**Background**

A space-power research laboratory wants a prototype of one module of a solar power satellite. The module is a flat tile that takes sunlight on one face and sends microwaves from the opposite face. It will be tested on a bench and in a vacuum chamber under a sun lamp.

**Goals**

- In one sun, with the cells at 70 °C, give 25 W of electrical power at 29 V.
- Turn this into at least 9 W of microwaves at 2.45 GHz, with an antenna gain of at least 14 dBi.
- Run from sunlight alone, and never transmit unless the bench's stop loop is closed.
- Report temperatures at six places.
- Let the electronics be reached with hand tools, without destroying any joint.

**Constraints**

- One module a year.
- At most 320 x 340 mm in plan and 155 mm high with its antenna, loose cables apart. At most 2.2 kg.
- The sunlit side may reach 150 °C. The electronics must stay between -20 and 95 °C, in vacuum too.
- The bench offers one 25-way D-subminiature connector and one two-pin type E thermocouple input. Fourteen of the 25 ways are taken by power readings, returns and the stop loop.
- Handling loads: 100 N down on any corner; 50 N down on the antenna's cable connector; 50 N sideways on the antenna's outer edge and on its feed; a 20 N tug on each hanging cable bundle.
- Parts and shop work should stay near €25,000, solar cells included.

## Design

**What one sun has to pay for**

1. **28 cells in two strings.** A triple-junction cell of 69 x 39.5 mm gives 2.35 V and 0.43 A, and about 2.08 V at 70 °C. Fourteen in series give 14 x 2.08 = 29.1 V. Two strings give 29.1 x 0.86 = 25.0 W, so 27 cells would fall short. Four columns of seven fill 280.8 x 282.5 mm.

2. **Bought microwave units.** An oscillator, filter, 6 dB attenuator, 31 dB driver and 12 dB final amplifier form the chain. A purpose-made circuit would be lighter, but its development would eat the budget for one module. The 5 V converter takes 5.7 W. The final amplifier makes about 16.2 W from 27.6 W, so the remaining 19.3 W should give 19.3 x 16.2 / 27.6 = 11.3 W.

**Keeping a 150 °C array away from 95 °C electronics**

3. **Two plates, one above the other.** Array and antenna side by side would need 281 + 266 = 547 mm, against 340 mm allowed. Electronics on the back of the array's own plate would run at the array's temperature. So the array has a top plate, the electronics a baseplate, and the antenna hangs below. Both plates are 286 x 304.8 x 1.59 mm, in 6061-T6. At 3 mm the pair would weigh 0.66 kg more and break the mass limit.

4. **A clear gap of 48 mm.** The tallest item is the right-angle N plug on the antenna socket, which reaches 40.5 mm above the deck.

5. **Corner posts with a thermal break.** Each post is a 19 mm aluminium block, a 2.4 mm phenolic laminate washer and two nested sheet elbows forming a C. With 55 K across it, the washer passes 0.3 x 37e-6 x 55 / 0.0024 = 0.25 W, and the steel screw about 0.22 W. Four posts leak 1.9 W. Four all-aluminium posts could carry more than 20 W.

6. **The antenna is also the radiator.** The main reflector lies against the baseplate and is anodised, except where rim and feed touch it. At 95 °C, facing a 20 °C chamber, its 266 mm disc radiates 0.0556 x 0.8 x 5.67e-8 x (368⁴ - 293⁴) = 28 W. With the array at 150 °C, the electronics' waste heat, the posts and radiation from the top plate come to about 20 W. Black PET film helps the deck radiate out through the open sides, though it also takes up more heat from the top plate. An insulating blanket tents over the power board; its open ends vent it and pass wires.

**A 14 dBi beam in little height**

7. **A short backfire antenna.** A dipole over a plate gives only 7 to 8 dBi. A horn with a 266 mm mouth needs about 266² / (3 x 122.4) = 193 mm of length, more than the whole height allowed. Instead a dipole stands a quarter wave, 30.6 mm, from the main reflector, with a 76 mm disc 63 mm from it and an 82 mm deep rim around both. The mouth's ideal gain is (π x 266 / 122.4)² = 47, or 16.7 dBi. I estimate 15.8 dBi.

8. **Brackets turned off the axes.** Eight brackets hold the rim, 25° either side of each axis. They reach a radius of 151.5 mm; on the x axis they would stand 8.5 mm beyond the plate, but at 25° they stay inside it.

9. **A feed that can be tuned.** A slotted brass post serves as outer conductor and balun. The 5 mm conductor in its 9 mm bore makes a line of 60 x ln(9/5) = 35 ohm. A quarter wave of it lifts the 24 ohm behind the balun to 35² / 24 = 51 ohm. The 54.5 mm dipole starts slightly long, since trimming can only shorten it. Its arms unscrew for this.

**Wires, starting and stopping**

10. **Drive last on, first off.** The power board arms only while the bench closes the stop loop. It sets the final amplifier's gate, then passes the array voltage, then powers the driver. It trims the gate so that the amplifier takes what the array has left. A temperature sensor under the top plate sets the array voltage at which it does so: 29 V with the cells at 70 °C, set on the bench. Each string feeds the board through a transistor that drops at most 0.05 V and lets no current back; a diode's half volt would leave 28.6 x 0.86 = 24.6 W.

11. **Two test plugs.** Fourteen test wires and six thermocouple pairs make 26, one too many for the D connector. The sixth pair has its own two-pin plug.

12. **Tugs on the two hanging bundles end in the plates.** Test wires and array leads each pass a cushioned clamp on a 12.7 mm standoff, with slack towards their plugs. The two-pin plug's pair shares the test wires' clamp. Up to that clamp the thermocouple wires stay between the plates, and so does the driver's supply, since a loop hanging outside would pull straight on a sensor or terminal. The array's thermocouple has about 330 mm of wire to the clamp; with the array tilted upright it needs 295 mm. Each array lead is also staked with epoxy beside its solder joint.

**Getting the array off again**

13. **One long screw per post.** Its nut turns from below, outside the rim. Its head is held with an L-key in the 20.3 mm above it. A slot in the lower elbow lets the screw tilt out without drilling a rivet. Spare lead wound in a coil lets the array tilt up. The 4-40 thread serves all structural screws, so few tools are needed.

**Making one module**

- Plates: routed and drilled from sheet. Sixteen antenna screws thread into the baseplate, so no nuts need holding among the electronics.
- Blocks: milled. Washers and insulator: turned.
- Elbows: laser-cut and bent in 6061-T4, which takes a 1.5 mm inside radius; T6 tends to crack there.
- Rim: a 5052-H32 strip, rolled and seam-welded. Spinning a cup would need a former for one piece.
- Reflectors, brackets and spreaders: laser-cut; the brackets are then bent.
- Feed post, conductor and arms: turned in brass, with milling where needed.
- Circuit boards: etched. Films: cut on their liner. Blanket: draped over a form.
- Bought: cells, microwave units, connectors, sensors, clamps and fasteners.

**Assembly**

1. Tape the baseplate; screw on the blocks and clamp standoffs.
2. Fit oscillator, driver and final amplifier on thermal grease, the first two on spreaders, and bond on the drain switch's spreader. Then fit the power board, filter, attenuator and coaxial cables.
3. Build the feed on the main reflector and clamp both under the baseplate with the socket's four screws.
4. Rivet the brackets to the rim and screw it up from below.
5. Fit plugs, thermocouples, cable clamps and blanket.
6. Rivet each post round its long screw, then to the top plate. Bond on the cell boards and lay the strings in silicone. Stick the array's thermocouple and temperature sensor under the plate.
7. Seat the washers, lower the array and tighten four nuts. Solder and stake the leads.

**Check against the brief**

- 25 W at 29 V: to be tested, without margin. The cells give 29.12 V at 70 °C and each string's transistor takes at most 0.05 V of it, so that 29.07 x 0.86 = 25.0 W is left. The leads' drop takes it just below, so cells better than nominal must be picked.
- 9 W of microwaves: to be tested; 11 W expected at 70 °C, less the output cable's loss. At 150 °C I expect only about 7.5 W.
- 14 dBi at 2.45 GHz: to be tested. The match starts about 16 MHz low until the arms are trimmed.
- Sunlight only: met; there is no battery. Stop loop: provided, to be tested.
- Six temperatures: met.
- Access: met, with key, nut driver, screwdriver and an 8 mm spanner, except at the power board. The blanket's hems peel off the deck and may need fresh adhesive tape; they must get a reclosable fastening instead.
- One a year: met; the only special tools are drilling jigs and a form for the blanket.
- Size: met, 289 x 304.8 mm with the blanket's peel tab, and 137.1 mm high.
- Mass: 1.91 kg without wires and the power board's converter parts, which must be weighed and stay within the other 0.29 kg.
- Electronics at -20 to 95 °C, and vacuum: to be tested. The heat balance closes, but hot spots under the amplifiers are not settled. In the cold, the board's drain switch may have to shed several watts. Both, and the dry joint between baseplate and reflector, need a thermal calculation for vacuum.
- Array at 150 °C: not shown. Common FR4 softens near 135 °C, so the cell boards need a grade rated above 150 °C.
- 100 N over a corner: to be tested. At mid-flange it bends the outer elbow's web to 100 x 11.75 / 9.5 = 123 MPa, and to about 144 MPa through its upper rivet hole, if the top plate gives no help. T4 typically yields near 145 MPa, but only 110 MPa is guaranteed, so the bent elbows must be aged to T6, for 240 MPa.
- 50 N on the connector: met, about 65 MPa in the baseplate, which yields at 240 MPa, with the load at the plug's cable end.
- 50 N sideways on the feed: met; the insulator's neck sees 50 x 21.25 / 60 = 18 MPa, of about 70 MPa for PPSU, and the baseplate about 80 MPa.
- 50 N on the rim: to be tested. The wall is 1 mm, and each bracket screw has only 1.59 / 0.635 = 2.5 turns of thread. Bending at the open edge must be worked out first; above 160 MPa it needs a beaded lip.
- 20 N tugs: to be tested at the two clamps and four lead stakes, for their grip on the wires, with the two-pin plug's pair among the test wires. No other bundle hangs out.
- €25,000: not costed; quotes must be totalled before release. Bought microwave units, sheet parts and the rolled rim serve it.

design.py (build123d, millimetres) builds the pieces and their assembly, and ends with product, the parts list, where each made piece names the folder of its shop programs. Its other words: bodies: what moves as one, the first standing still; joins: how the copies of a body hold; joints: a tree, each at 0 in the pose drawn; cables: drawn only; order: each copy with the way it comes from, and how far; show: about six seconds of the product at work; in_place: wound, tied or threaded where it sits; yearly: how many are made in a year; spec: the ratings, loads, sizes and flows of such a product. Part 1 of 2:

FILE: design.py
"""Flat sandwich tile of a solar power satellite: solar array above, microwave electronics between two plates, backfire antenna below."""

from math import cos, radians, tan

from build123d import *


ON = (Align.CENTER, Align.CENTER, Align.MIN)
UNDER = (Align.CENTER, Align.CENTER, Align.MAX)
FLIP = Rot(180, 0, 0)
CORNERS = [(1, -1), (1, 1), (-1, 1), (-1, -1)]

# Fasteners: 4-40 UNC with cross-recessed 82 degree flat heads (ASME B18.6.3), pan heads on captive washers (B18.13) or socket heads (B18.3), and 3/32 inch solid rivets
SCREW_D, SCREW_PITCH, TAP_DRILL, CLEARANCE = 2.845, 0.635, 2.25, 3.3
SINK_D, SINK_ANGLE = 5.5, 82
FLOAT_HOLE, ACCESS_HOLE = 3.8, 7  # the first takes up the scatter of bent pieces, the second passes a screw's head
BRACKET_SCREW, SHORT_SCREW, FEED_SCREW, UNIT_SCREW, BOARD_SCREW, LONG_SCREW = 6.35, 7.94, 9.53, 12.7, 14.29, 28.58
PAN_D, PAN_H, CAPTIVE_D, CAPTIVE_T = 5.5, 2, 6.35, 0.4
FLAT_HEAD_H = (SINK_D - SCREW_D) / 2 / tan(radians(SINK_ANGLE / 2))
NUT_AF, NUT_H = 6.35, 2.4
WASHER_D, WASHER_T, WASHER_HOLE = 9.5, 0.8, 3.2
THIN_WASHER_T = 0.5  # leaves 20.3 over the long screw's head, for the 20 mm arm of a 3/32 inch key
SPRING_WASHER_D, SPRING_WASHER_T = 7, 0.6  # DIN 6796, pressed flat
LEAD_IN = 0.3
RIVET_D, RIVET_HOLE, RIVET_HEAD = 2.4, 2.5, 4.4
RIVET_ANGLE = 90

# Plates and corner posts
PLATE_W, PLATE_L, PLATE_T = 286, 304.8, 1.59
BLOCK_W, BLOCK_L, BLOCK_H = 24, 19, 19
BLOCK_SCREW, BLOCK_TAP_DEPTH, BLOCK_DRILL_DEPTH = 7, 7.5, 10  # a short screw each side of the long one
THERMAL_T = 2.4
THERMAL_SEAT_D, THERMAL_SEAT_H, THERMAL_SPIGOT_D, THERMAL_SPIGOT_H = 6, 2, 5.9, 1.5
FUNNEL_D, FUNNEL_ANGLE = 5.5, 60
POST_SLOT = 2.4  # the long screw tilts out through it toward the open side, and the rivets stay
ELBOW_T, ELBOW_R = 1.5, 1.5
ELBOW_W, OUTER_LEG, INNER_LEG, POST_H = 25.4, 25, 23.5, 26.6
RIVET_SPREAD = 6.35
WEB_RIVETS = (8.5, 19)  # below the top plate, the upper one inboard
FLANGE_RIVETS = (8.5, 19)  # in from the long edge, under the cell boards
TAPE_T = 0.1

# Antenna
WAVELENGTH = 122.4
RIM_D, ANTENNA_H = 266, 83
ANTENNA_T = 1
RIM_H = ANTENNA_H - ANTENNA_T
BRACKET_CIRCLE, BRACKET_SPREAD, BRACKET_SKEW = 292, 6, 25
BRACKET_W, BRACKET_FOOT, BRACKET_LEG, BRACKET_T, BRACKET_R = 22, 18.5, 14, 1.5, 1.5
BRACKET_RIVET_SPREAD, BRACKET_RIVET_DROP, BRACKET_GRIP = 5, 9, 2.7
BRACKET_ANGLES = [quarter + skew for quarter in (0, 90, 180, 270) for skew in (-BRACKET_SKEW, BRACKET_SKEW)]
BRACKET_HOLE = (BRACKET_CIRCLE - RIM_D) / 2

# The dipole is shorter than half a wave, to resonate in the cavity. Behind the 4:1 balun it is 24 ohm, and the conductor, a quarter wave
# of 35 ohm line, raises that to 50. The arms are cut a little long, and unscrew to be trimmed: 1 mm off the dipole raises the match by 21 MHz.
FEED_FLANGE_D, FEED_FLANGE_T, FEED_D, FEED_BORE, FEED_H, FEED_SLOT, SLOT_ROOT = 32, 4, 18, 9, 44, 3, 10
PILOT_D, PILOT_H, PILOT_HOLE = 12, 2.4, 12.2
DIPOLE_Z, DIPOLE_L, ARM_AF, ARM_SEAT, ARM_SEAT_D = WAVELENGTH / 4, 54.5, 5, 8.4, 6
STUD_D, STUD_PITCH, STUD_RELIEF_D, STUD_RELIEF_W, STUD_HOLE, DRIVEN_STUD, EARTHED_STUD = 3, 0.5, 2.2, 0.9, 3.2, 9, 4
CONDUCTOR_D, CONDUCTOR_FOOT, LUG_W, LUG_H = 5, -2.3, 5.5, 5
PIN_D, PIN_L = 1.65, 4.5
INSULATOR_D, INSULATOR_H = 16, 19
SPIGOT_D, SPIGOT_PITCH, SPIGOT_RELIEF_D, SPIGOT_RELIEF_W, SPIGOT_H, SPIGOT_CHAMFER, SPIGOT_TAP_DEPTH = 10, 1, 8.5, 1.5, 9, 0.7, 10
SMALL_REFLECTOR_D, SMALL_REFLECTOR_T = 76, 1.5  # wider than the usual half wave, to light the whole mouth of the deep rim

# Type N (5/8-24 UNEF, 1 inch square flange) and SMA (1/4-36 UNS) faces to MIL-STD-348
N_FLANGE, N_FLANGE_T, N_HOLES, N_THREAD, N_PITCH, N_H, N_ENGAGED = 25.4, 2, 18.26, 15.875, 1.058, 18.5, 8
N_CABLE_Z, N_TAIL, FEED_WINDOW, WINDOW_R = 23, 22, 28, 4
SMA_D, SMA_PITCH, SMA_AF, SMA_NUT, SMA_ENGAGED, SMA_JACK, SMA_PLUG = 6.35, 0.706, 8, 7.5, 4.5, 9, 15

# Solar array
CELL_L, CELL_W, CELL_CROP = 69, 39.5, 8
CELL_T, GLASS_T = 0.25, 0.15
ROWS, ROW_PITCH, COLUMN_PITCH = 7, 40.5, 70.6
FIELD_L, FIELD_W = (ROWS - 1) * ROW_PITCH + CELL_W, 3 * COLUMN_PITCH + CELL_L
TAB_W, TAB_PITCH, TAB_LAP = 7, 22.5, 1.2
TAB_T, TAB_FOOT, LOOP_R, LOOP_H = 0.025, 4, 0.3, 1
TAB_PLACES = (-TAB_PITCH, 0, TAB_PITCH)
CELL_BOARD_W, CELL_BOARD_L, CELL_BOARD_T = 141, 297, 0.8
STRIP_W, STRIP_T, STRIP_Y = 3, 0.3, 145
CELL_GAP, BOND_T = ROW_PITCH - CELL_W, STRIP_T + TAB_T
MINUS_STRIP, PLUS_STRIP, TURN_STRIP = (-67.5, -4), (5, 67.5), (-67.5, 67.5)  # from and to, across a board
MINUS_LEAD_X, PLUS_LEAD_X = -26, 13

# Levels
Z_BASE = ANTENNA_H
Z_DECK = Z_BASE + PLATE_T
Z_TAPE = Z_DECK + TAPE_T
Z_BLOCK = Z_DECK + BLOCK_H
Z_ELBOW = Z_BLOCK + THERMAL_T
Z_TOP = Z_ELBOW + POST_H
Z_ARRAY = Z_TOP + PLATE_T
Z_BOND = Z_ARRAY + CELL_BOARD_T
Z_CELL = Z_BOND + BOND_T

# Power board and its Molex Mini-SPOX sockets (ways, middle of the row, turn)
BOARD_W, BOARD_L, BOARD_T, BOARD_R, STANDOFF_H = 70, 124, 1.6, 3, 6.35
BOARD_HOLES = [(x, y) for x in (-29, 29) for y in (-50, 0, 50)]
SPOX_PITCH, SPOX_PIN_HOLE, SPOX_W, SPOX_H, SPOX_OFFSET = 2.5, 0.85, 4.9, 5.9, 0.65
SPOX_WALL, SPOX_FLOOR, SPOX_MATED, SPOX_GRIP = 0.6, 1.5, 9.3, 0.02
SOCKETS = {"Array": (6, (-14, -50), 0), "Oscillator": (3, (2, -50), 0), "Driver": (2, (15, -50), 0), "Amplifier": (5, (-29, 30), 270), "Test": (14, (0, 50), 180)}
BOARD_AT = Pos(81, -5, Z_DECK + STANDOFF_H)
STRING_TRANSISTORS = [BOARD_AT * Pos(x, -39, BOARD_T) for x in (-19, -9)]  # beside the array socket, each with its controller
STRING_CONTROLLERS = [place * Pos(0, 6) for place in STRING_TRANSISTORS]

# RF units, each along its own y with the signal running to +y; they lie on thermal grease
GREASE_T = 0.05
SPREADER_T = 3  # lifts the ports of oscillator and driver, so that a spanner swings on their nuts
Z_UNIT = Z_DECK + GREASE_T
Z_RAISED = Z_UNIT + SPREADER_T + GREASE_T
ON_DECK = Pos(0, 0, Z_UNIT - Z_RAISED)
GAP_PAD_PLACE, GAP_PAD = (-18, 16.5), (15, 15, STANDOFF_H - SPREADER_T)  # under the board's drain switch, 4 thick before it is squeezed
SWITCH_SPREADER_AT = BOARD_AT * Pos(*GAP_PAD_PLACE, -STANDOFF_H)
OSCILLATOR_AT, OSCILLATOR_BASE, OSCILLATOR_AXIS = Pos(16, -104, Z_RAISED) * Rot(0, 0, 75), (39, 23, 1.2), 6
OSCILLATOR_CASE, OSCILLATOR_HOLES = (19, 23, 11.7), [(-14.6, 0), (14.6, 0)]
DRIVER_AT, DRIVER_BASE, DRIVER_AXIS = Pos(-40, 55, Z_RAISED), (34, 46, 5), 5.2
DRIVER_HOLES = [(x, y) for x in (-12, 12) for y in (-18, 18)]
AMPLIFIER_AT, AMPLIFIER_BASE, AMPLIFIER_AXIS = Pos(-100, 20, Z_UNIT) * Rot(0, 0, 180), (44, 63, 6.8), 7
AMPLIFIER_HOLES = [(x, y) for x in (-17, 17) for y in (-26, 26)]
FILTER_L, ATTENUATOR_L, TERMINAL_H = 36, 22, 6
DRIVER_TERMINALS = [(-14, -1.25), (-14, 1.25)]
AMPLIFIER_TERMINALS = [(-18, -5), (-18, 0), (-18, 5)]
OSCILLATOR_TERMINALS = (-5, 0, 5)
UNITS = [(OSCILLATOR_AT, OSCILLATOR_BASE, OSCILLATOR_HOLES), (DRIVER_AT, DRIVER_BASE, DRIVER_HOLES), (AMPLIFIER_AT, AMPLIFIER_BASE, AMPLIFIER_HOLES)]

# Blanket: at each y, the crests of its four pleats and its shoulder as (x, height above the tape)
BLANKET_T, BLANKET_H, BLANKET_BACK = 0.6, 33, 30
HEM_W, PLEAT_LEAN = 3, 0.8
BLANKET_ROWS = {
    -76: [(138, 3), (134, 9), (130, 13), (126, 17), (122, 31)],
    -52: [(138, 2), (135, 11), (131, 16), (127, 21), (120, 32)],
    -26: [(138, 4), (135, 7), (132, 19), (128, 24), (121, 32)],
    2: [(138, 5), (136, 8), (133, 17), (130, 29), (122, 32)],
    26: [(138, 4), (135, 10), (132, 13), (128, 21), (124, 32)],
    47: [(138, 3), (136, 7), (133, 16), (129, 24), (122, 30)],
    66: [(138, 3), (135, 8), (132, 11), (128, 18), (123, 29)],
}
HEM_TAB = (-28, -1, 3)  # from, to, overhang

# Test connector, D-subminiature size B to MIL-DTL-24308, mating toward its own +z
D_FLANGE, D_HOLES, D_PITCH, D_ROWS = (53, 12.5, 0.8), 47, 2.77, 1.42
D_FRONT, D_REAR, D_INSULATOR = (39.8, 9.2, 6), (41.3, 10.7, 4), (39.6, 9, 9)
D_CONTACTS = [((k - 6) * D_PITCH, D_ROWS) for k in range(13)] + [((k - 5.5) * D_PITCH, -D_ROWS) for k in range(12)]
CONNECTOR_AT = Pos(160, 72, 102) * Rot(167, 38, -44)
PAIR_PLUG_AT, PAIR_PLUG, PAIR_PITCH, PAIR_BARREL = Pos(162, 81, 79) * Rot(143, 37, -29), (11, 6, 10), 6, 9
PATCH, PATCH_T = 7, 0.8

# Wiring; the runs between the plates
OUTPUT_CABLE_D, COAX_D, LEAD_D, HOOKUP_D, THERMOCOUPLE_D, WIRE_BEND = 5, 2.6, 1.4, 1.1, 0.6, 7
STRAP_AT, STRAP_W, STRAP_L = Pos(84, -141, Z_TAPE) * Rot(0, 0, 11), 12, 13
COIL_AT, COIL_R, COIL_TURNS, COIL_RISE, COIL_START = Pos(15, -182, 77), 21, 3.5, 3.4, 225
SENSOR_AT = Pos(-COLUMN_PITCH / 2, -2 * ROW_PITCH, Z_TOP) * Rot(0, 0, 90) * FLIP  # under the middle of a cell

# Strain relief. Both bundles that hang out of the tile pass a loop clamp on a standoff, whose 1.5 mm cushion they squeeze by 0.35
CLAMP_W, CLAMP_WALL, CLAMP_EAR_T, CLAMP_REACH, CLAMP_STANDOFF_H = 9.5, 1.7, 1, 8.5, 12.7
CLAMPS = {"Test": (5.5, Pos(107, 102, Z_DECK + CLAMP_STANDOFF_H)), "Array": (3.9, Pos(42, -85, Z_DECK + CLAMP_STANDOFF_H) * Rot(0, 0, 45))}  # the bundle's diameter, the screw's place
# Each array lead is staked on the top plate's bare margin, so that no pull reaches its solder; the epoxy is clear
STAKE_L, STAKE_W, STAKE_COVER, STAKE_R, STAKE_SKEW = 8, 3.7, 0.4, 1.5, 30
STAKE_Y, Z_LEAD = (PLATE_L + CELL_BOARD_L) / 4, Z_BOND + STRIP_T + LEAD_D / 2


def hexagon(across_flats):
    return RegularPolygon(across_flats / 2, 6, major_radius=False)


def spot(place, x=0, y=0, z=0):
    """Where a point of a placed piece lies."""
    return (place * Pos(x, y, z)).position


def in_plan(places):
    return [(place.position.X, place.position.Y) for place in places]


def from_below(places):
    """Places on the baseplate's underside."""
    return [Pos(x, y, Z_BASE) * FLIP for x, y in in_plan(places)]


def corner_at(sx, sy, z):
    """The middle of a corner's elbows on the long edge, with x pointing inward."""
    return Pos(sx * PLATE_W / 2, sy * (PLATE_L - ELBOW_W) / 2, z) * Rot(0, 0, 90 + 90 * sx)


def block_at(sx, sy, z):
    return Pos(sx * (PLATE_W - BLOCK_W) / 2, sy * (PLATE_L - BLOCK_L) / 2, z)


def web_rivets(hand):
    """(y, depth below the top plate) of a post's two rivets."""
    return [(hand * RIVET_SPREAD, WEB_RIVETS[0]), (-hand * RIVET_SPREAD, WEB_RIVETS[1])]


def flange_rivets(hand):
    return [(FLANGE_RIVETS[0], -hand * RIVET_SPREAD), (FLANGE_RIVETS[1], hand * RIVET_SPREAD)]


def post_screw(hand):
    """The long screw's hole in an inner elbow."""
    return BLOCK_W / 2 - ELBOW_T, -hand * (ELBOW_W - BLOCK_L) / 2


TOP_RIVETS = [corner_at(sx, sy, Z_ARRAY) * Pos(*at) for sx, sy in CORNERS for at in flange_rivets(sx * sy)]
POST_RIVETS = [corner_at(sx, sy, Z_TOP) * Pos(0, y, -drop) * Rot(0, -90, 0) for sx, sy in CORNERS for y, drop in web_rivets(sx * sy)]
LONG_SCREWS = [block_at(sx, sy, Z_BASE) for sx, sy in CORNERS]
BLOCK_SCREWS = [place * Pos(x, 0) for place in LONG_SCREWS for x in (-BLOCK_SCREW, BLOCK_SCREW)]
BRACKETS = [Rot(0, 0, angle) * Pos(RIM_D / 2, 0, RIM_H) for angle in BRACKET_ANGLES]
BRACKET_SCREWS = [place * Pos(BRACKET_HOLE, y, -BRACKET_T) * FLIP for place in BRACKETS for y in (-BRACKET_SPREAD, BRACKET_SPREAD)]
BRACKET_RIVETS = [place * Pos(BRACKET_T, y, -BRACKET_RIVET_DROP) * Rot(0, 90, 0) for place in BRACKETS for y in (-BRACKET_RIVET_SPREAD, BRACKET_RIVET_SPREAD)]
STANDOFFS = [BOARD_AT * Pos(x, y, -STANDOFF_H) for x, y in BOARD_HOLES]
OSCILLATOR_SCREWS, DRIVER_SCREWS, AMPLIFIER_SCREWS = ([place * Pos(*at) for at in holes] for place, _, holes in UNITS)
CLAMP_STANDOFFS = [place * Pos(0, 0, -CLAMP_STANDOFF_H) for _, place in CLAMPS.values()]
ELECTRONICS_SCREWS = STANDOFFS + CLAMP_STANDOFFS + OSCILLATOR_SCREWS + DRIVER_SCREWS + AMPLIFIER_SCREWS
SCREWS_FROM_BELOW = BLOCK_SCREWS + ELECTRONICS_SCREWS
FEED_SCREWS = [(sx * N_HOLES / 2, sy * N_HOLES / 2) for sx, sy in CORNERS]
FEED_AT = Pos(0, 0, RIM_H) * FLIP

# Each string runs out along one column and back along the next; a cell's tabs point to its own +y
CELL_BOARDS = [Pos(x, 0, Z_ARRAY) for x in (-COLUMN_PITCH, COLUMN_PITCH)]
COLUMNS = [Pos((k - 1.5) * COLUMN_PITCH, 0, Z_CELL) * Rot(0, 0, 0 if k % 2 else 180) for k in range(4)]
CELLS = [column * Pos(0, (k - (ROWS - 1) / 2) * ROW_PITCH) for column in COLUMNS for k in range(ROWS)]
TABS = [cell * Pos(x, CELL_W / 2) for cell in CELLS for x in TAB_PLACES]
END_TABS = [column * Pos(x, -FIELD_L / 2) for column in COLUMNS for x in TAB_PLACES[1:]]
# The leads of both strings slant toward the middle, each from its strip through its stake
LEAD_ENDS = [(board * Pos(x, -STRIP_Y, Z_LEAD - Z_ARRAY), hand) for board, hand in zip(CELL_BOARDS, (1, -1)) for x in (PLUS_LEAD_X, MINUS_LEAD_X)]
STAKES = [end * Pos(hand * (STAKE_Y - STRIP_Y) * tan(radians(STAKE_SKEW)), STRIP_Y - STAKE_Y, Z_ARRAY - Z_LEAD) for end, hand in LEAD_ENDS]


def strip_at(board, span, end):
    return board * Pos(sum(span) / 2, end * STRIP_Y, CELL_BOARD_T)


def socket_at(name):
    _, at, turn = SOCKETS[name]
    return BOARD_AT * Pos(*at, BOARD_T) * Rot(0, 0, turn)


def spox_pins(ways):
    return [((k - (ways - 1) / 2) * SPOX_PITCH, 0) for k in range(ways)]


def port(place, base, axis, end):
    """The bottom of a plug's nut on a unit's jack, with z along the cable."""
    return place * Pos(0, end * (base[1] / 2 + SMA_JACK), axis) * Rot(-90 * end, 0, 0)


FILTER_AT = port(OSCILLATOR_AT, OSCILLATOR_BASE, OSCILLATOR_AXIS, 1)
ATTENUATOR_AT = FILTER_AT * Pos(0, 0, FILTER_L - SMA_ENGAGED)
SMA_PLUGS = [
    ATTENUATOR_AT * Pos(0, 0, ATTENUATOR_L - SMA_ENGAGED),
    port(DRIVER_AT, DRIVER_BASE, DRIVER_AXIS, -1),
    port(DRIVER_AT, DRIVER_BASE, DRIVER_AXIS, 1),
    port(AMPLIFIER_AT, AMPLIFIER_BASE, AMPLIFIER_AXIS, -1),
]
OUTPUT_PLUG_AT = port(AMPLIFIER_AT, AMPLIFIER_BASE, AMPLIFIER_AXIS, 1)
N_PLUG_AT = Pos(0, 0, Z_DECK + N_H - N_ENGAGED)

# Thermocouples on the array, the final stage, the driver, the oscillator and two places of the baseplate; their wires leave along their own +x
THERMOCOUPLES = [
    Pos(40, -60, Z_TOP) * Rot(0, 0, -80) * FLIP,
    AMPLIFIER_AT * Pos(-7, 13, AMPLIFIER_BASE[2]) * Rot(0, 0, 90),
    DRIVER_AT * Pos(10, -5, DRIVER_BASE[2]),
    OSCILLATOR_AT * Pos(0, 0, OSCILLATOR_CASE[2]) * Rot(0, 0, 180),
    Pos(-15, -45, Z_TAPE) * Rot(0, 0, -90),
    Pos(-85, -60, Z_TAPE) * Rot(0, 0, -90),
]


# Structure


def make_top_plate():
    with BuildPart() as plate:
        Box(PLATE_W, PLATE_L, PLATE_T, align=ON)
        with Locations(Plane.XY.offset(PLATE_T)), Locations(*in_plan(TOP_RIVETS)):
            CounterSinkHole(RIVET_HOLE / 2, RIVET_HEAD / 2, counter_sink_angle=RIVET_ANGLE)
    return plate.part


def make_baseplate():
    """Tapped for the antenna's brackets, whose screw tips stand out on the deck; the feed is clamped through its middle."""
    with BuildPart() as plate:
        Box(PLATE_W, PLATE_L, PLATE_T, align=ON)
        with Locations(*in_plan(BRACKET_SCREWS)):
            Hole(SCREW_D / 2)
        with Locations(*[Pos(x, y) * FLIP for x, y in in_plan(SCREWS_FROM_BELOW)]):
            CounterSinkHole(CLEARANCE / 2, SINK_D / 2, depth=PLATE_T, counter_sink_angle=SINK_ANGLE)
        with Locations(*in_plan(LONG_SCREWS)):
            Hole(FLOAT_HOLE / 2)
        Hole(PILOT_HOLE / 2)
        with Locations(*FEED_SCREWS):
            Hole(CLEARANCE / 2)
    return plate.part


def make_spacer_block():
    with BuildPart() as block:
        Box(BLOCK_W, BLOCK_L, BLOCK_H, align=ON)
        with Locations((0, 0, BLOCK_H)):
            CounterBoreHole(FLOAT_HOLE / 2, THERMAL_SEAT_D / 2, THERMAL_SEAT_H)
        chamfer(block.edges().filter_by(GeomType.CIRCLE).sort_by(Axis.Z)[-1], LEAD_IN)
        with Locations((-BLOCK_SCREW, 0), (BLOCK_SCREW, 0)):
            Cylinder(SCREW_D / 2, BLOCK_TAP_DEPTH, align=ON, mode=Mode.SUBTRACT)
            Cylinder(TAP_DRILL / 2, BLOCK_DRILL_DEPTH, align=ON, mode=Mode.SUBTRACT)
    return block.part


def make_thermal_washer():
    """Glass-fabric laminate, grade G-3 for 170 C, keeps the array's heat from the electronics; it sits in its block, and its funnel leads the long screw in."""
    with BuildPart() as washer:
        Cylinder(WASHER_D / 2, THERMAL_T, align=ON)
        Cylinder(THERMAL_SPIGOT_D / 2, THERMAL_SPIGOT_H, align=UNDER)
        with Locations((0, 0, THERMAL_T)):
            CounterSinkHole(CLEARANCE / 2, FUNNEL_D / 2, counter_sink_angle=FUNNEL_ANGLE)
    return washer.part


def angle_section(flange, web, thickness, radius):
    """A bent angle with its outer corner on the origin, the flange along +x and the web along z (down if negative)."""
    way = 1 if web > 0 else -1
    with BuildSketch(Plane.XZ) as section:
        Polygon((0, 0), (flange, 0), (flange, way * thickness), (thickness, way * thickness), (thickness, web), (0, web), align=None)
        fillet(section.vertices().sort_by_distance((thickness, way * thickness))[0], radius)
        fillet(section.vertices().sort_by_distance((0, 0))[0], radius + thickness)
    return section.sketch


def outer_elbow(hand):
    section = angle_section(OUTER_LEG, -OUTER_LEG, ELBOW_T, ELBOW_R)
    with BuildPart() as elbow:
        extrude(section, amount=ELBOW_W / 2, both=True)
        with Locations(*flange_rivets(hand)):
            Hole(RIVET_HOLE / 2, depth=ELBOW_T)
        with Locations(*[Pos(0, y, -drop) * Rot(0, -90, 0) for y, drop in web_rivets(hand)]):
            CounterSinkHole(RIVET_HOLE / 2, RIVET_HEAD / 2, depth=ELBOW_T, counter_sink_angle=RIVET_ANGLE)
    return elbow.part


def post_slot(hand):
    with BuildSketch() as slot:
        with Locations(post_screw(hand)), Locations((POST_SLOT / 2, 0)):
            SlotCenterToCenter(POST_SLOT, FLOAT_HOLE)
    return slot.sketch


def inner_elbow(hand):
    section, slot = angle_section(INNER_LEG, INNER_LEG, ELBOW_T, ELBOW_R), post_slot(hand)
    with BuildPart() as elbow:
        extrude(section, amount=ELBOW_W / 2, both=True)
        extrude(slot, amount=ELBOW_T, mode=Mode.SUBTRACT)
        with Locations(*[Pos(0, y, POST_H - drop) * Rot(0, -90, 0) for y, drop in web_rivets(hand)]):
            Hole(RIVET_HOLE / 2, depth=ELBOW_T)
    return elbow.part


def make_outer_elbow_right():
    return outer_elbow(1)


def make_outer_elbow_left():
    with BuildPart() as elbow:
        add(mirror(make_outer_elbow_right(), Plane.XZ, mode=Mode.PRIVATE))
    return elbow.part


def make_inner_elbow_right():
    return inner_elbow(1)


def make_inner_elbow_left():
    with BuildPart() as elbow:
        add(mirror(make_inner_elbow_right(), Plane.XZ, mode=Mode.PRIVATE))
    return elbow.part


# Thermal control


def make_deck_tape():
    """High-emissivity film on the baseplate, open under blocks, units, spreaders and standoffs and round the tips of the bracket screws."""
    with BuildPart() as tape:
        with BuildSketch():
            Rectangle(PLATE_W, PLATE_L)
            with Locations(*in_plan(LONG_SCREWS)):
                Rectangle(BLOCK_W + 2 * TAPE_T, BLOCK_L + 2 * TAPE_T, mode=Mode.SUBTRACT)
            RectangleRounded(FEED_WINDOW, FEED_WINDOW, WINDOW_R, mode=Mode.SUBTRACT)
            for place, (width, length, _), _ in UNITS:
                with Locations(Pos(0, 0, -place.position.Z) * place):
                    RectangleRounded(width + 2, length + 2, 1, mode=Mode.SUBTRACT)
            with Locations(*in_plan([SWITCH_SPREADER_AT])):
                RectangleRounded(GAP_PAD[0] + 2, GAP_PAD[1] + 2, 1, mode=Mode.SUBTRACT)
            with Locations(*in_plan(STANDOFFS + CLAMP_STANDOFFS)):
                Circle(WASHER_D / 2, mode=Mode.SUBTRACT)
            with Locations(*in_plan(BRACKET_SCREWS)):
                Circle(FLOAT_HOLE / 2, mode=Mode.SUBTRACT)
        extrude(amount=TAPE_T)
    return tape.part


def block_tape(width):
    with BuildPart() as tape:
        Box(width, BLOCK_H - TAPE_T, TAPE_T, align=ON)
    return tape.part


def make_wide_block_tape():
    return block_tape(BLOCK_W)


def make_narrow_block_tape():
    return block_tape(BLOCK_L)


def drape(pleats, lift):
    """Control points across the blanket from the front hem to the back hem, lift above its inner face."""
    front = PLATE_W / 2 - HEM_W
    points = [(front, 0), (front - 1, 0)]
    for (x, h), (next_x, _) in zip(pleats, pleats[1:]):
        points += [(x, h), (next_x + PLEAT_LEAN, h)]
    points += [pleats[-1], (100, BLANKET_H + 1), (75, BLANKET_H - 1), (BLANKET_BACK + 14, BLANKET_H), (BLANKET_BACK + 10, 15), (BLANKET_BACK + 7, 0), (BLANKET_BACK + HEM_W, 0)]
    lifted = [(front, lift)]
    for before, point, after in zip(points, points[1:], points[2:]):
        along = (Vector(point) - Vector(before)).normalized() + (Vector(after) - Vector(point)).normalized()
        out = Vector(along.Y, -along.X) * (2 * lift / along.length**2)
        lifted.append((point[0] + out.X, point[1] + out.Y))
    lifted[1], lifted[-1] = (points[1][0], lift), (points[-2][0], lift)
    return lifted + [(points[-1][0], lift)]


def drape_curve(pleats, lift):
    points = drape(pleats, lift)
    spans = len(points) - 2
    return BSpline(points, [0, 0, *range(spans + 1), spans, spans], 2)


def make_blanket():
    """Multilayer insulation tented over the power board; both ends are open, for the wires, the trimming tool and venting."""
    front, back = PLATE_W / 2, BLANKET_BACK
    with BuildPart() as blanket:
        for y, pleats in BLANKET_ROWS.items():
            with BuildSketch(Plane.XZ.offset(-y)):
                with BuildLine():
                    inner, outer = drape_curve(pleats, 0), drape_curve(pleats, BLANKET_T)
                    Polyline(inner @ 0, (front, 0), (front, BLANKET_T), outer @ 0)
                    Polyline(inner @ 1, (back, 0), (back, BLANKET_T), outer @ 1)
                make_face()
        loft()
    return blanket.part


def make_hem_tape():
    """Binds the blanket's front hem; its tab is for peeling the hem off the deck."""
    start, end, overhang = HEM_TAB
    with BuildPart() as tape:
        with BuildSketch():
            with Locations((0, min(BLANKET_ROWS))):
                Rectangle(HEM_W, max(BLANKET_ROWS) - min(BLANKET_ROWS), align=(Align.MAX, Align.MIN))
            Polygon((0, start), (overhang, start), (overhang, (start + end) / 2), (0, end), align=None)
        extrude(amount=TAPE_T)
    return tape.part


# Solar array


def make_cell_board():
    with BuildPart() as board:
        Box(CELL_BOARD_W, CELL_BOARD_L, CELL_BOARD_T, align=ON)
    return board.part


def cell_outline():
    with BuildSketch() as outline:
        Rectangle(CELL_L, CELL_W)
        chamfer(outline.vertices().group_by(Axis.Y)[0], CELL_CROP)
    return outline.sketch


def make_cell_bond():
    """White room-curing silicone under the cells, which rises flush in the gaps and cropped corners and leaves the tabs' loops free."""
    outline, rise = cell_outline(), CELL_T + GLASS_T
    with BuildPart() as bond:
        with BuildSketch() as field:
            Rectangle(FIELD_W, FIELD_L)
            chamfer([field.vertices().sort_by_distance((way * FIELD_W / 2, -way * FIELD_L / 2))[0] for way in (1, -1)], CELL_CROP)
            with Locations(((COLUMN_PITCH - CELL_L) / 2, FIELD_L / 2)):
                Polygon((0, 0), (0, -CELL_CROP), (CELL_CROP, 0), align=None, mode=Mode.SUBTRACT)
        extrude(amount=BOND_T + rise)
        with BuildSketch(Plane.XY.offset(BOND_T)):
            with Locations(*[Pos(0, 0, -Z_CELL) * cell for cell in CELLS]):
                add(outline)
        extrude(amount=rise, mode=Mode.SUBTRACT)
        with Locations(*[Pos(0, 0, -Z_BOND) * tab * Pos(0, TAB_FOOT / 2, -TAB_T) for tab in TABS]):
            Box(TAB_W, TAB_FOOT, TAB_T + rise, align=ON, mode=Mode.SUBTRACT)
        with Locations(*[Pos(0, 0, -Z_BOND - TAB_T) * tab for tab in END_TABS]):
            Box(TAB_W, 2 * TAB_FOOT, TAB_T + rise, align=ON, mode=Mode.SUBTRACT)
    return bond.part


def make_solar_cell():
    """Sold with its cover glass on."""
    outline = cell_outline()
    with BuildPart() as cell:
        extrude(outline, amount=CELL_T + GLASS_T)
        with Locations(*[(x, CELL_W / 2, CELL_T - TAB_T) for x in TAB_PLACES]):
            Box(TAB_W, 2 * TAB_LAP, TAB_T + GLASS_T, align=ON, mode=Mode.SUBTRACT)
    return cell.part


def looped_tab(lap, level, middle):
    """Foil from a contact at that level to one at z = 0. Its loop takes up the 0.11 mm by which a gap changes from -20 to 150 C, and stays elastic."""
    near, far, spring = middle - LOOP_R, middle + LOOP_R, LOOP_H - LOOP_R
    with BuildPart() as tab:
        with BuildSketch(Plane.YZ):
            with BuildLine():
                Polyline((near, spring), (near, level), (-lap, level), (-lap, level - TAB_T), (near + TAB_T, level - TAB_T), (near + TAB_T, spring))
                Polyline((far, spring), (far, 0), (TAB_FOOT, 0), (TAB_FOOT, -TAB_T), (far - TAB_T, -TAB_T), (far - TAB_T, spring))
                for radius in (LOOP_R, LOOP_R - TAB_T):
                    CenterArc((middle, spring), radius, 0, 180)
            make_face()
        extrude(amount=TAB_W / 2, both=True)
    return tab.part


def make_cell_tab():
    """From one cell's front contact to the next cell's back."""
    return looped_tab(TAB_LAP, CELL_T, CELL_GAP / 2)


def make_end_tab():
    """From a strip to the first cell's back."""
    return looped_tab(TAB_FOOT, 0, -CELL_GAP / 2)


def strip(span):
    with BuildPart() as bar:
        Box(span[1] - span[0], STRIP_W, STRIP_T, align=ON)
    return bar.part


def make_minus_strip():
    return strip(MINUS_STRIP)


def make_plus_strip():
    return strip(PLUS_STRIP)


def make_turn_strip():
    return strip(TURN_STRIP)


# Antenna


def make_rim():
    with BuildPart() as rim:
        with BuildSketch():
            Circle(RIM_D / 2)
            Circle(RIM_D / 2 - ANTENNA_T, mode=Mode.SUBTRACT)
        extrude(amount=RIM_H)
        with Locations(*BRACKET_RIVETS):
            Hole(RIVET_HOLE / 2, depth=2 * BRACKET_GRIP)
    return rim.part


def make_main_reflector():
    """A disc with an ear at each bracket, which also radiates the heat of the electronics; their screws come out through it"""
    with BuildPart() as reflector:
        with BuildSketch():
            Circle(RIM_D / 2)
            with Locations(*[Pos(0, 0, -RIM_H) * place for place in BRACKETS]):
                RectangleRounded(2 * BRACKET_FOOT, BRACKET_W, 2)
            for holes, size in ((in_plan(BRACKET_SCREWS), FLOAT_HOLE), (in_plan(ELECTRONICS_SCREWS), ACCESS_HOLE), (FEED_SCREWS, CLEARANCE)):
                with Locations(*holes):
                    Circle(size / 2, mode=Mode.SUBTRACT)
            Circle(PILOT_HOLE / 2, mode=Mode.SUBTRACT)
        extrude(amount=ANTENNA_T)
    return reflector.part


def make_antenna_bracket():
    section = angle_section(BRACKET_FOOT, -BRACKET_LEG, BRACKET_T, BRACKET_R)
    with BuildPart() as bracket:
        extrude(section, amount=BRACKET_W / 2, both=True)
        with Locations(*[(BRACKET_HOLE, y) for y in (-BRACKET_SPREAD, BRACKET_SPREAD)]):
            Hole(FLOAT_HOLE / 2, depth=BRACKET_T)
        with Locations(*[Pos(0, y, -BRACKET_RIVET_DROP) * Rot(0, -90, 0) for y in (-BRACKET_RIVET_SPREAD, BRACKET_RIVET_SPREAD)]):
            Hole(RIVET_HOLE / 2, depth=BRACKET_T)
    return bracket.part


def arm_at(side, out):
    """On the dipole's axis, looking outward; the driven side is -1."""
    return Pos(0, side * out, DIPOLE_Z) * Rot(-90 * side, 0, 0)


def make_feed_post():
    """Outer conductor, piloted in reflector and baseplate; two slots make its end a balun, and the insulator screws into its mouth."""
    with BuildPart() as post:
        Cylinder(FEED_FLANGE_D / 2, FEED_FLANGE_T, align=ON)
        Cylinder(FEED_D / 2, FEED_H, align=ON)
        Cylinder(PILOT_D / 2, PILOT_H, align=UNDER)
        chamfer(post.edges().sort_by(Axis.Z)[0], LEAD_IN)
        with Locations((0, 0, FEED_H)):
            CounterBoreHole(FEED_BORE / 2, SPIGOT_D / 2, SPIGOT_TAP_DEPTH)
        with Locations(*FEED_SCREWS):
            Hole(SCREW_D / 2)
        for side, size in ((-1, STUD_HOLE), (1, STUD_D)):
            with Locations(arm_at(side, FEED_D / 2)):
                CounterBoreHole(size / 2, ARM_SEAT_D / 2, FEED_D / 2 - ARM_SEAT, depth=FEED_D / 2)
        with Locations((0, 0, SLOT_ROOT)):
            Box(2 * FEED_D, FEED_SLOT, FEED_H, align=ON, mode=Mode.SUBTRACT)
    return post.part


def make_feed_conductor():
    """The driven arm draws its lug into the curve of the post's bore, which centres it; its pin slides and turns in the socket's spring contact."""
    with BuildPart() as rod:
        with BuildSketch(Plane.XY.offset(DIPOLE_Z)):
            with Locations((0, -FEED_BORE / 2)):
                SlotCenterToCenter(FEED_BORE, LUG_W, rotation=90)
            Circle(FEED_BORE / 2, mode=Mode.INTERSECT)
        extrude(amount=LUG_H / 2, both=True)
        with Locations((0, 0, CONDUCTOR_FOOT)):
            Cylinder(CONDUCTOR_D / 2, DIPOLE_Z - CONDUCTOR_FOOT, align=ON)
            Cylinder(PIN_D / 2, PIN_L, align=UNDER)
        chamfer(rod.edges().sort_by(Axis.Z)[0], LEAD_IN)
        with Locations(arm_at(-1, 0)):
            Hole(STUD_D / 2)
    return rod.part


def relief(thread_d, groove_d):
    """The groove in which a thread ends at its shoulder."""
    with BuildSketch() as ring:
        Circle(thread_d / 2)
        Circle(groove_d / 2, mode=Mode.SUBTRACT)
    return ring.sketch


def dipole_arm(stud):
    """Hexagon bar, which a nut driver turns from the tip; its shoulder, at z = 0, seats on the post."""
    with BuildPart() as arm:
        with BuildSketch():
            hexagon(ARM_AF)
        extrude(amount=DIPOLE_L / 2 - ARM_SEAT)
        Cylinder(STUD_D / 2, stud, align=UNDER)
        chamfer(arm.edges().sort_by(Axis.Z)[0], LEAD_IN)
        extrude(relief(STUD_D, STUD_RELIEF_D), amount=-STUD_RELIEF_W, mode=Mode.SUBTRACT)
    return arm.part


def make_driven_arm():
    return dipole_arm(DRIVEN_STUD)


def make_earthed_arm():
    return dipole_arm(EARTHED_STUD)


def make_insulator():
    """Carries the small reflector; it seats on the post's end and is clear of the conductor."""
    with BuildPart() as insulator:
        Cylinder(INSULATOR_D / 2, INSULATOR_H, align=ON)
        Cylinder(SPIGOT_D / 2, SPIGOT_H, align=UNDER)
        chamfer(insulator.edges().sort_by(Axis.Z)[0], SPIGOT_CHAMFER)
        extrude(relief(SPIGOT_D, SPIGOT_RELIEF_D), amount=-SPIGOT_RELIEF_W, mode=Mode.SUBTRACT)
        with Locations((0, 0, INSULATOR_H)):
            Cylinder(SCREW_D / 2, BLOCK_TAP_DEPTH, align=UNDER, mode=Mode.SUBTRACT)
            Cylinder(TAP_DRILL / 2, BLOCK_DRILL_DEPTH, align=UNDER, mode=Mode.SUBTRACT)
    return insulator.part


def make_small_reflector():
    with BuildPart() as disc:
        Cylinder(SMALL_REFLECTOR_D / 2, SMALL_REFLECTOR_T, align=ON)
        Hole(CLEARANCE / 2)
    return disc.part


# Electronics


def make_power_board():
    with BuildPart() as board:
        with BuildSketch():
            RectangleRounded(BOARD_W, BOARD_L, BOARD_R)
            with Locations(*BOARD_HOLES):
                Circle(CLEARANCE / 2, mode=Mode.SUBTRACT)
            for ways, at, turn in SOCKETS.values():
                with Locations(Pos(*at) * Rot(0, 0, turn)), Locations(*spox_pins(ways)):
                    Circle(SPOX_PIN_HOLE / 2, mode=Mode.SUBTRACT)
        extrude(amount=BOARD_T)
    return board.part


def make_string_transistor():
    """SO-8 case."""
    with BuildPart() as transistor:
        Box(4.9, 3.9, 1.6, align=ON)
        Box(4.2, 6, 0.4, align=ON)
    return transistor.part


def make_string_controller():
    """SOT-23 case with six leads."""
    with BuildPart() as controller:
        Box(2.9, 1.6, 1.1, align=ON)
        Box(2.3, 2.8, 0.3, align=ON)
    return controller.part


def spox_outline(ways, inset):
    """The cut corner keys the plug."""
    with BuildSketch() as outline:
        with Locations((0, SPOX_OFFSET)):
            Rectangle((ways - 1) * SPOX_PITCH + SPOX_W - 2 * inset, SPOX_W - 2 * inset)
        chamfer(outline.vertices().group_by(Axis.X)[-1].sort_by(Axis.Y)[0], 1)
    return outline.sketch


def spox_socket(ways):
    """Molex 5267 upright header."""
    body, pocket = spox_outline(ways, 0), spox_outline(ways, SPOX_WALL)
    with BuildPart() as socket:
        extrude(body, amount=SPOX_H)
        extrude(Plane.XY.offset(SPOX_H) * pocket, amount=SPOX_FLOOR - SPOX_H, mode=Mode.SUBTRACT)
        with Locations(*spox_pins(ways)):
            Cylinder(0.35, 3.5, align=UNDER)
    return socket.part


def spox_plug(ways):
    """Molex 5264 housing."""
    body, grip = spox_outline(ways, SPOX_WALL - SPOX_GRIP), spox_outline(ways, 0)
    with BuildPart() as plug:
        extrude(Plane.XY.offset(SPOX_FLOOR) * body, amount=SPOX_MATED - SPOX_FLOOR)
        extrude(Plane.XY.offset(SPOX_MATED) * grip, amount=-1)
    return plug.part


def grease_film(base, holes):
    with BuildPart() as film:
        Box(*base[:2], GREASE_T, align=UNDER)
        with Locations(*holes):
            Hole(CLEARANCE / 2)
    return film.part


def spreader(base, holes):
    with BuildPart() as plate:
        Box(*base[:2], SPREADER_T, align=ON)
        with Locations(*holes):
            Hole(CLEARANCE / 2)
    return plate.part


def make_oscillator_spreader():
    return spreader(OSCILLATOR_BASE, OSCILLATOR_HOLES)


def make_driver_spreader():
    return spreader(DRIVER_BASE, DRIVER_HOLES)


def make_switch_spreader():
    with BuildPart() as plate:
        Box(*GAP_PAD[:2], SPREADER_T, align=ON)
    return plate.part


def make_gap_pad():
    with BuildPart() as pad:
        Box(*GAP_PAD, align=ON)
    return pad.part


def make_oscillator():
    jack = Pos(0, OSCILLATOR_BASE[1] / 2, OSCILLATOR_AXIS) * Rot(-90, 0, 0)
    with BuildPart() as unit:
        Box(*OSCILLATOR_CASE, align=ON)
        fillet(unit.edges().group_by(Axis.Z)[-1].filter_by(Axis.Y), 1)
        Box(*OSCILLATOR_BASE, align=ON)
        with Locations(*OSCILLATOR_HOLES):
            Hole(CLEARANCE / 2)
        with Locations(jack):
            Box(9.5, 8, 1.8, align=ON)
            Cylinder(SMA_D / 2, SMA_JACK, align=ON)
        with Locations(*[Pos(x, -OSCILLATOR_BASE[1] / 2, OSCILLATOR_AXIS) * Rot(90, 0, 0) for x in OSCILLATOR_TERMINALS]):
            Cylinder(1.6, 2, align=ON)
            Cylinder(0.5, TERMINAL_H, align=ON)
    return unit.part


def amplifier(base, axis, holes, terminals, parts):
    """An amplifier board on its heat spreader; parts are (x, y, width, length, height)."""
    with BuildPart() as unit:
        Box(*base, align=ON)
        with Locations(*holes):
            Hole(CLEARANCE / 2)
        for end in (-1, 1):
            with Locations(Pos(0, end * base[1] / 2, axis) * Rot(-90 * end, 0, 0)):
                Box(9.5, 8, 3.6)
                Cylinder(SMA_D / 2, SMA_JACK, align=ON)
        for x, y, *size in parts:
            with Locations((x, y, base[2])):
                Box(*size, align=ON)
        with Locations(*[(x, y, base[2]) for x, y in terminals]):
            Box(2.5, 2.5, 2.5, align=ON)
            Cylinder(0.5, TERMINAL_H, align=ON)
    return unit.part


def make_driver_amplifier():
    parts = [(0, 0, 4, 4, 1), (0, -10, 1.2, 2, 1), (0, 10, 1.2, 2, 1), (-7, -4, 3.2, 1.6, 1.6), (-7, 4, 3.2, 1.6, 1.6), (8, 6, 3.5, 2.8, 2)]
    return amplifier(DRIVER_BASE, DRIVER_AXIS, DRIVER_HOLES, DRIVER_TERMINALS, parts)


def make_final_amplifier():
    parts = [(0, 0, 14, 4, 1.5), (0, 0, 5, 4, 3.5), (0, -20, 1.4, 1.4, 1.2), (0, 20, 2.8, 2.8, 2), (13, 11, 10, 10, 10), (12, -10, 7.3, 4.3, 3), (-9, -10, 3.2, 2.5, 2)]
    return amplifier(AMPLIFIER_BASE, AMPLIFIER_AXIS, AMPLIFIER_HOLES, AMPLIFIER_TERMINALS, parts)


def sma_part(length, body_d, jack):
    """A coupling nut, whose thread ends at z = 0, then a round body, and a jack if the part stands in line."""
    with BuildPart() as part:
        with BuildSketch(Plane.XY.offset(-SMA_ENGAGED)):
            hexagon(SMA_AF)
        extrude(amount=SMA_NUT)
        with Locations((0, 0, SMA_NUT - SMA_ENGAGED)):
            Cylinder(body_d / 2, length - SMA_NUT - (SMA_NUT if jack else 0), align=ON)
            if jack:
                Cylinder(SMA_D / 2, length - SMA_NUT, align=ON)
        Cylinder(SMA_D / 2, SMA_ENGAGED, align=UNDER, mode=Mode.SUBTRACT)
    return part.part


def make_filter():
    return sma_part(FILTER_L, 10.4, True)


def make_attenuator():
    return sma_part(ATTENUATOR_L, 7.9, True)


def make_sma_plug():
    return sma_part(SMA_PLUG, 4.5, False)


def make_output_plug():
    return sma_part(SMA_PLUG, 6.5, False)


def make_feed_socket():
    """Flush at the back, where its spring contact takes the conductor's pin."""
    with BuildPart() as socket:
        with BuildSketch():
            RectangleRounded(N_FLANGE, N_FLANGE, 3)
            with Locations(*FEED_SCREWS):
                Circle(CLEARANCE / 2, mode=Mode.SUBTRACT)
        extrude(amount=N_FLANGE_T)
        Cylinder(7, N_H, align=ON)
        with Locations((0, 0, N_H)):
            Cylinder(N_THREAD / 2, N_ENGAGED + 2, align=UNDER)
            Cylinder(4.1, 9, align=UNDER, mode=Mode.SUBTRACT)
        Cylinder(PIN_D / 2, PIN_L + 1, align=ON, mode=Mode.SUBTRACT)
    return socket.part


def make_n_plug():
    with BuildPart() as plug:
        Cylinder(10, 14, align=ON)
        chamfer(plug.edges().filter_by(GeomType.CIRCLE), 0.8)
        Cylinder(6, N_CABLE_Z, align=ON)
        with Locations((0, 0, N_CABLE_Z)):
            Box(14, 14, 14)
        with Locations(Pos(0, 0, N_CABLE_Z) * Rot(90, 0, 0)):
            Cylinder(3.4, N_TAIL, align=ON)
        Cylinder(N_THREAD / 2, N_ENGAGED, align=ON, mode=Mode.SUBTRACT)
    return plug.part


def d_outline(width, height):
    with BuildSketch() as outline:
        Trapezoid(width + 1, height, 80, rotation=180)
        fillet(outline.vertices(), 2.5)
    return outline.sketch


def make_connector_shell():
    front, rear = d_outline(*D_FRONT[:2]), d_outline(*D_REAR[:2])
    mouth, seat = d_outline(D_FRONT[0] - 0.9, D_FRONT[1] - 0.9), d_outline(*D_INSULATOR[:2])
    with BuildPart() as shell:
        with BuildSketch():
            RectangleRounded(*D_FLANGE[:2], 1)
            with Locations((-D_HOLES / 2, 0), (D_HOLES / 2, 0)):
                Circle(1.55, mode=Mode.SUBTRACT)
        extrude(amount=D_FLANGE[2] / 2, both=True)
        extrude(front, amount=D_FRONT[2], dir=(0, 0, 1))
        extrude(rear, amount=D_REAR[2], dir=(0, 0, -1))
        extrude(mouth, amount=D_FRONT[2], dir=(0, 0, 1), mode=Mode.SUBTRACT)
        extrude(seat, amount=D_REAR[2], dir=(0, 0, -1), mode=Mode.SUBTRACT)
    return shell.part


def make_connector_insert():
    outline = d_outline(*D_INSULATOR[:2])
    with BuildPart() as insert:
        extrude(outline, amount=D_INSULATOR[2], dir=(0, 0, -1))
        with Locations(*D_CONTACTS):
            Cylinder(0.5, D_FRONT[2] - 1, align=ON)
    return insert.part


def make_thermocouple_plug():
    with BuildPart() as plug:
        Box(*PAIR_PLUG)
        chamfer(plug.edges().filter_by(Axis.Z), 0.6)
        with Locations(Rot(90, 0, 0)):
            Hole(1.2)
        with Locations((-PAIR_PITCH / 2, 0), (PAIR_PITCH / 2, 0)):
            with Locations((0, 0, PAIR_PLUG[2] / 2)):
                Hole(1.5, depth=1.5)
            Cylinder(0.5, PAIR_PLUG[2] / 2 + 5, align=ON)
            Cylinder(2, PAIR_PLUG[2] / 2 + PAIR_BARREL, align=UNDER)
    return plug.part


def make_sensor_patch():
    """A thermocouple's welded bead, or a platinum resistor, in its adhesive patch."""
    with BuildPart() as patch:
        Box(PATCH, PATCH, PATCH_T, align=ON)
        fillet(patch.edges().filter_by(Axis.Z), 1)
    return patch.part


def make_cable_tape():
    """Straps the output cable, which runs along x, down on the deck."""
    with BuildPart() as tape:
        with BuildSketch(Plane.YZ):
            Rectangle(STRAP_L, TAPE_T, align=ON[1:])
            for width, mode in ((OUTPUT_CABLE_D + 2 * TAPE_T, Mode.ADD), (OUTPUT_CABLE_D, Mode.SUBTRACT)):
                SlotCenterToCenter(OUTPUT_CABLE_D, width, rotation=90, mode=mode)
            Rectangle(STRAP_L, STRAP_L, align=UNDER[1:], mode=Mode.SUBTRACT)
        extrude(amount=STRAP_W / 2, both=True)
    return tape.part


def loop_clamp(bundle):
    """Drawn shut by its screw, on a bundle that runs along x."""
    outside = bundle / 2 + CLAMP_WALL
    with BuildPart() as clamp:
        with BuildSketch():
            Circle(CLAMP_W / 2)
            Rectangle(CLAMP_W, CLAMP_REACH, align=UNDER[1:])
        extrude(amount=CLAMP_EAR_T)
        Hole(CLEARANCE / 2)
        with Locations(Pos(0, -CLAMP_REACH, outside) * Rot(0, 90, 0)):
            Cylinder(outside, CLAMP_W)
            Hole(bundle / 2)
    return clamp.part


def stake_bore(hand):
    """Where the lead runs through its stake, with z along it."""
    return Pos(0, 0, Z_LEAD - Z_ARRAY) * Rot(0, 0, hand * STAKE_SKEW) * Rot(90, 0, 0)


def lead_stake(hand):
    with BuildPart() as bead:
        with BuildSketch():
            SlotOverall(STAKE_L, STAKE_W)
        extrude(amount=Z_LEAD - Z_ARRAY + LEAD_D / 2 + STAKE_COVER)
        fillet(bead.edges().group_by(Axis.Z)[-1], STAKE_R)
        with Locations(stake_bore(hand)):
            Hole(LEAD_D / 2)
    return bead.part

def make_coil_tie():
    with BuildPart() as tie:
        with BuildSketch(Plane.XZ):
            SlotOverall(COIL_TURNS * COIL_RISE + 5, 4.6, rotation=90)
            SlotOverall(COIL_TURNS * COIL_RISE + 4.6, 4.2, rotation=90, mode=Mode.SUBTRACT)
        extrude(amount=3.5, both=True)
    return tie.part


# Fasteners


def flat_screw(length):
    with BuildPart() as screw:
        Cylinder(SCREW_D / 2, length, align=UNDER)
        Cone(SCREW_D / 2, SINK_D / 2, FLAT_HEAD_H, align=UNDER)
        for turn in (0, 90):
            Box(3, 0.6, 1, rotation=(0, 0, turn), align=UNDER, mode=Mode.SUBTRACT)
    return screw.part


def pan_screw(length):
    """With its captive spring washer, pressed flat, which bears at z = 0."""
    with BuildPart() as screw:
        Cylinder(PAN_D / 2, CAPTIVE_T + PAN_H, align=ON)
        fillet(screw.edges().sort_by(Axis.Z)[-1], PAN_H / 2)
        Cylinder(CAPTIVE_D / 2, CAPTIVE_T, align=ON)
        Cylinder(SCREW_D / 2, length - CAPTIVE_T, align=UNDER)
        with Locations((0, 0, CAPTIVE_T + PAN_H)):
            for turn in (0, 90):
                Box(3, 0.6, 1.5, rotation=(0, 0, turn), align=UNDER, mode=Mode.SUBTRACT)
    return screw.part


def cap_screw(length):
    with BuildPart() as screw:
        Cylinder(2.3, SCREW_D, align=ON)
        Cylinder(SCREW_D / 2, length, align=UNDER)
        with BuildSketch(Plane.XY.offset(SCREW_D)):
            hexagon(2.38)
        extrude(amount=-1.5, mode=Mode.SUBTRACT)
    return screw.part


def hex_nut(height):
    with BuildPart() as nut:
        with BuildSketch():
            hexagon(NUT_AF)
            Circle(SCREW_D / 2, mode=Mode.SUBTRACT)
        extrude(amount=height)
    return nut.part


def flat_washer(d, thickness):
    with BuildPart() as washer:
        Cylinder(d / 2, thickness, align=ON)
        Hole(WASHER_HOLE / 2)
    return washer.part


def make_flush_rivet():
    """As set."""
    grip = ELBOW_T + (PLATE_T + ELBOW_T) / 2
    with BuildPart() as rivet:
        Cylinder(RIVET_D / 2, grip, align=UNDER)
        Cone(RIVET_D / 2, RIVET_HEAD / 2, (RIVET_HEAD - RIVET_D) / 2, align=UNDER)
        with Locations((0, 0, -grip)):
            Cylinder(0.75 * RIVET_D, RIVET_D / 2, align=UNDER)
    return rivet.part


def make_bracket_rivet():
    with BuildPart() as rivet:
        Cylinder(RIVET_D / 2, BRACKET_GRIP, align=UNDER)
        for place in (Pos(), Pos(0, 0, -BRACKET_GRIP) * FLIP):
            with Locations(place):
                Cone(2.1, 0.9, 1.4, align=ON)
    return rivet.part


UNIT_NUTS = [place * Pos(0, 0, base[2]) for places, base in ((OSCILLATOR_SCREWS, OSCILLATOR_BASE), (DRIVER_SCREWS, DRIVER_BASE), (AMPLIFIER_SCREWS, AMPLIFIER_BASE)) for place in places]
BOARD_WASHERS = [place * Pos(0, 0, STANDOFF_H + BOARD_T) for place in STANDOFFS]
POST_WASHERS = [block_at(sx, sy, Z_ELBOW + ELBOW_T) for sx, sy in CORNERS]
# Each nut sits on a spring washer, which keeps it tight as grease and laminate warm and settle
SPRING_WASHERS = UNIT_NUTS + [place * Pos(0, 0, WASHER_T) for place in BOARD_WASHERS] + from_below(LONG_SCREWS)
Z_BLOCK_TAPE = (Z_TAPE + Z_BLOCK) / 2
COIL_TIES = [COIL_AT * Rot(0, 0, angle) * Pos(COIL_R + LEAD_D / 2, 0, (LEAD_D - COIL_TURNS * COIL_RISE) / 2) for angle in (COIL_START + 65, COIL_START + 335)]

if __name__ == "__main__":
    cell_board, cell, tab, end_tab = make_cell_board(), make_solar_cell(), make_cell_tab(), make_end_tab()
    minus_strip, plus_strip, turn_strip = make_minus_strip(), make_plus_strip(), make_turn_strip()
    string_transistor, string_controller = make_string_transistor(), make_string_controller()
    outer_right, outer_left, inner_right, inner_left = make_outer_elbow_right(), make_outer_elbow_left(), make_inner_elbow_right(), make_inner_elbow_left()
    block, thermal_washer, wide_tape, narrow_tape, bracket = make_spacer_block(), make_thermal_washer(), make_wide_block_tape(), make_narrow_block_tape(), make_antenna_bracket()
    short_screw, unit_screw, board_screw, long_screw = flat_screw(SHORT_SCREW), flat_screw(UNIT_SCREW), flat_screw(BOARD_SCREW), cap_screw(LONG_SCREW)
    bracket_screw, feed_screw = pan_screw(BRACKET_SCREW), pan_screw(FEED_SCREW)
    washer, thin_washer, spring_washer = flat_washer(WASHER_D, WASHER_T), flat_washer(WASHER_D, THIN_WASHER_T), flat_washer(SPRING_WASHER_D, SPRING_WASHER_T)
    nut, standoff, flush_rivet, bracket_rivet = hex_nut(NUT_H), hex_nut(STANDOFF_H), make_flush_rivet(), make_bracket_rivet()
    oscillator_grease, driver_grease = grease_film(OSCILLATOR_BASE, OSCILLATOR_HOLES), grease_film(DRIVER_BASE, DRIVER_HOLES)
    sma_plug, sensor_patch, coil_tie = make_sma_plug(), make_sensor_patch(), make_coil_tie()
    clamp_standoff, left_stake, right_stake = hex_nut(CLAMP_STANDOFF_H), lead_stake(1), lead_stake(-1)
    assembly = Compound(children=[
        Pos(0, 0, Z_BASE) * make_baseplate(),  # Baseplate-1
        Pos(0, 0, Z_TOP) * make_top_plate(),  # Top plate-1
        *[block_at(sx, sy, Z_DECK) * block for sx, sy in CORNERS],  # Spacer block
        *[block_at(sx, sy, Z_BLOCK) * thermal_washer for sx, sy in CORNERS],  # Thermal washer
        *[corner_at(sx, sy, Z_TOP) * outer_left for sx, sy in CORNERS[::2]],  # Outer elbow left
        *[corner_at(sx, sy, Z_TOP) * outer_right for sx, sy in CORNERS[1::2]],  # Outer elbow right
        *[corner_at(sx, sy, Z_ELBOW) * Pos(ELBOW_T, 0) * inner_left for sx, sy in CORNERS[::2]],  # Inner elbow left
        *[corner_at(sx, sy, Z_ELBOW) * Pos(ELBOW_T, 0) * inner_right for sx, sy in CORNERS[1::2]],  # Inner elbow right
        *[place * flush_rivet for place in POST_RIVETS + TOP_RIVETS],  # Flush rivet
        *[place * cell_board for place in CELL_BOARDS],  # Cell board
        *[strip_at(place, MINUS_STRIP, -1) * minus_strip for place in CELL_BOARDS],  # Minus strip
        *[strip_at(place, PLUS_STRIP, -1) * plus_strip for place in CELL_BOARDS],  # Plus strip
        *[strip_at(place, TURN_STRIP, 1) * turn_strip for place in CELL_BOARDS],  # Turn strip
        Pos(0, 0, Z_BOND) * make_cell_bond(),  # Cell bond-1
        *[place * cell for place in CELLS],  # Solar cell
        *[place * tab for place in TABS],  # Cell tab
        *[place * end_tab for place in END_TABS],  # End tab
        Pos(0, 0, Z_DECK) * make_deck_tape(),  # Deck tape-1
        *[block_at(sx, sy, Z_BLOCK_TAPE) * Pos(0, -sy * BLOCK_L / 2) * Rot(90 * sy, 0, 0) * wide_tape for sx, sy in CORNERS],  # Wide block tape
        *[block_at(sx, sy, Z_BLOCK_TAPE) * Pos(-sx * BLOCK_W / 2, 0) * Rot(0, 0, 90) * Rot(-90 * sx, 0, 0) * narrow_tape for sx, sy in CORNERS],  # Narrow block tape
        Pos(0, 0, Z_TAPE) * make_blanket(),  # Blanket-1
        Pos(PLATE_W / 2, 0, Z_TAPE + BLANKET_T) * make_hem_tape(),  # Hem tape-1
        BOARD_AT * make_power_board(),  # Power board-1
        *[place * string_transistor for place in STRING_TRANSISTORS],  # String transistor
        *[place * string_controller for place in STRING_CONTROLLERS],  # String controller
        *[place * standoff for place in STANDOFFS],  # Standoff
        socket_at("Array") * spox_socket(SOCKETS["Array"][0]),  # Array socket-1
        socket_at("Array") * spox_plug(SOCKETS["Array"][0]),  # Array plug-1
        socket_at("Oscillator") * spox_socket(SOCKETS["Oscillator"][0]),  # Oscillator socket-1
        socket_at("Oscillator") * spox_plug(SOCKETS["Oscillator"][0]),  # Oscillator plug-1
        socket_at("Driver") * spox_socket(SOCKETS["Driver"][0]),  # Driver socket-1
        socket_at("Driver") * spox_plug(SOCKETS["Driver"][0]),  # Driver plug-1
        socket_at("Amplifier") * spox_socket(SOCKETS["Amplifier"][0]),  # Amplifier socket-1
        socket_at("Amplifier") * spox_plug(SOCKETS["Amplifier"][0]),  # Amplifier plug-1
        socket_at("Test") * spox_socket(SOCKETS["Test"][0]),  # Test socket-1
        socket_at("Test") * spox_plug(SOCKETS["Test"][0]),  # Test plug-1
        *[place * oscillator_grease for place in (OSCILLATOR_AT, OSCILLATOR_AT * ON_DECK)],  # Oscillator grease
        *[place * driver_grease for place in (DRIVER_AT, DRIVER_AT * ON_DECK)],  # Driver amplifier grease
        AMPLIFIER_AT * grease_film(AMPLIFIER_BASE, AMPLIFIER_HOLES),  # Final amplifier grease-1
        OSCILLATOR_AT * ON_DECK * make_oscillator_spreader(),  # Oscillator spreader-1
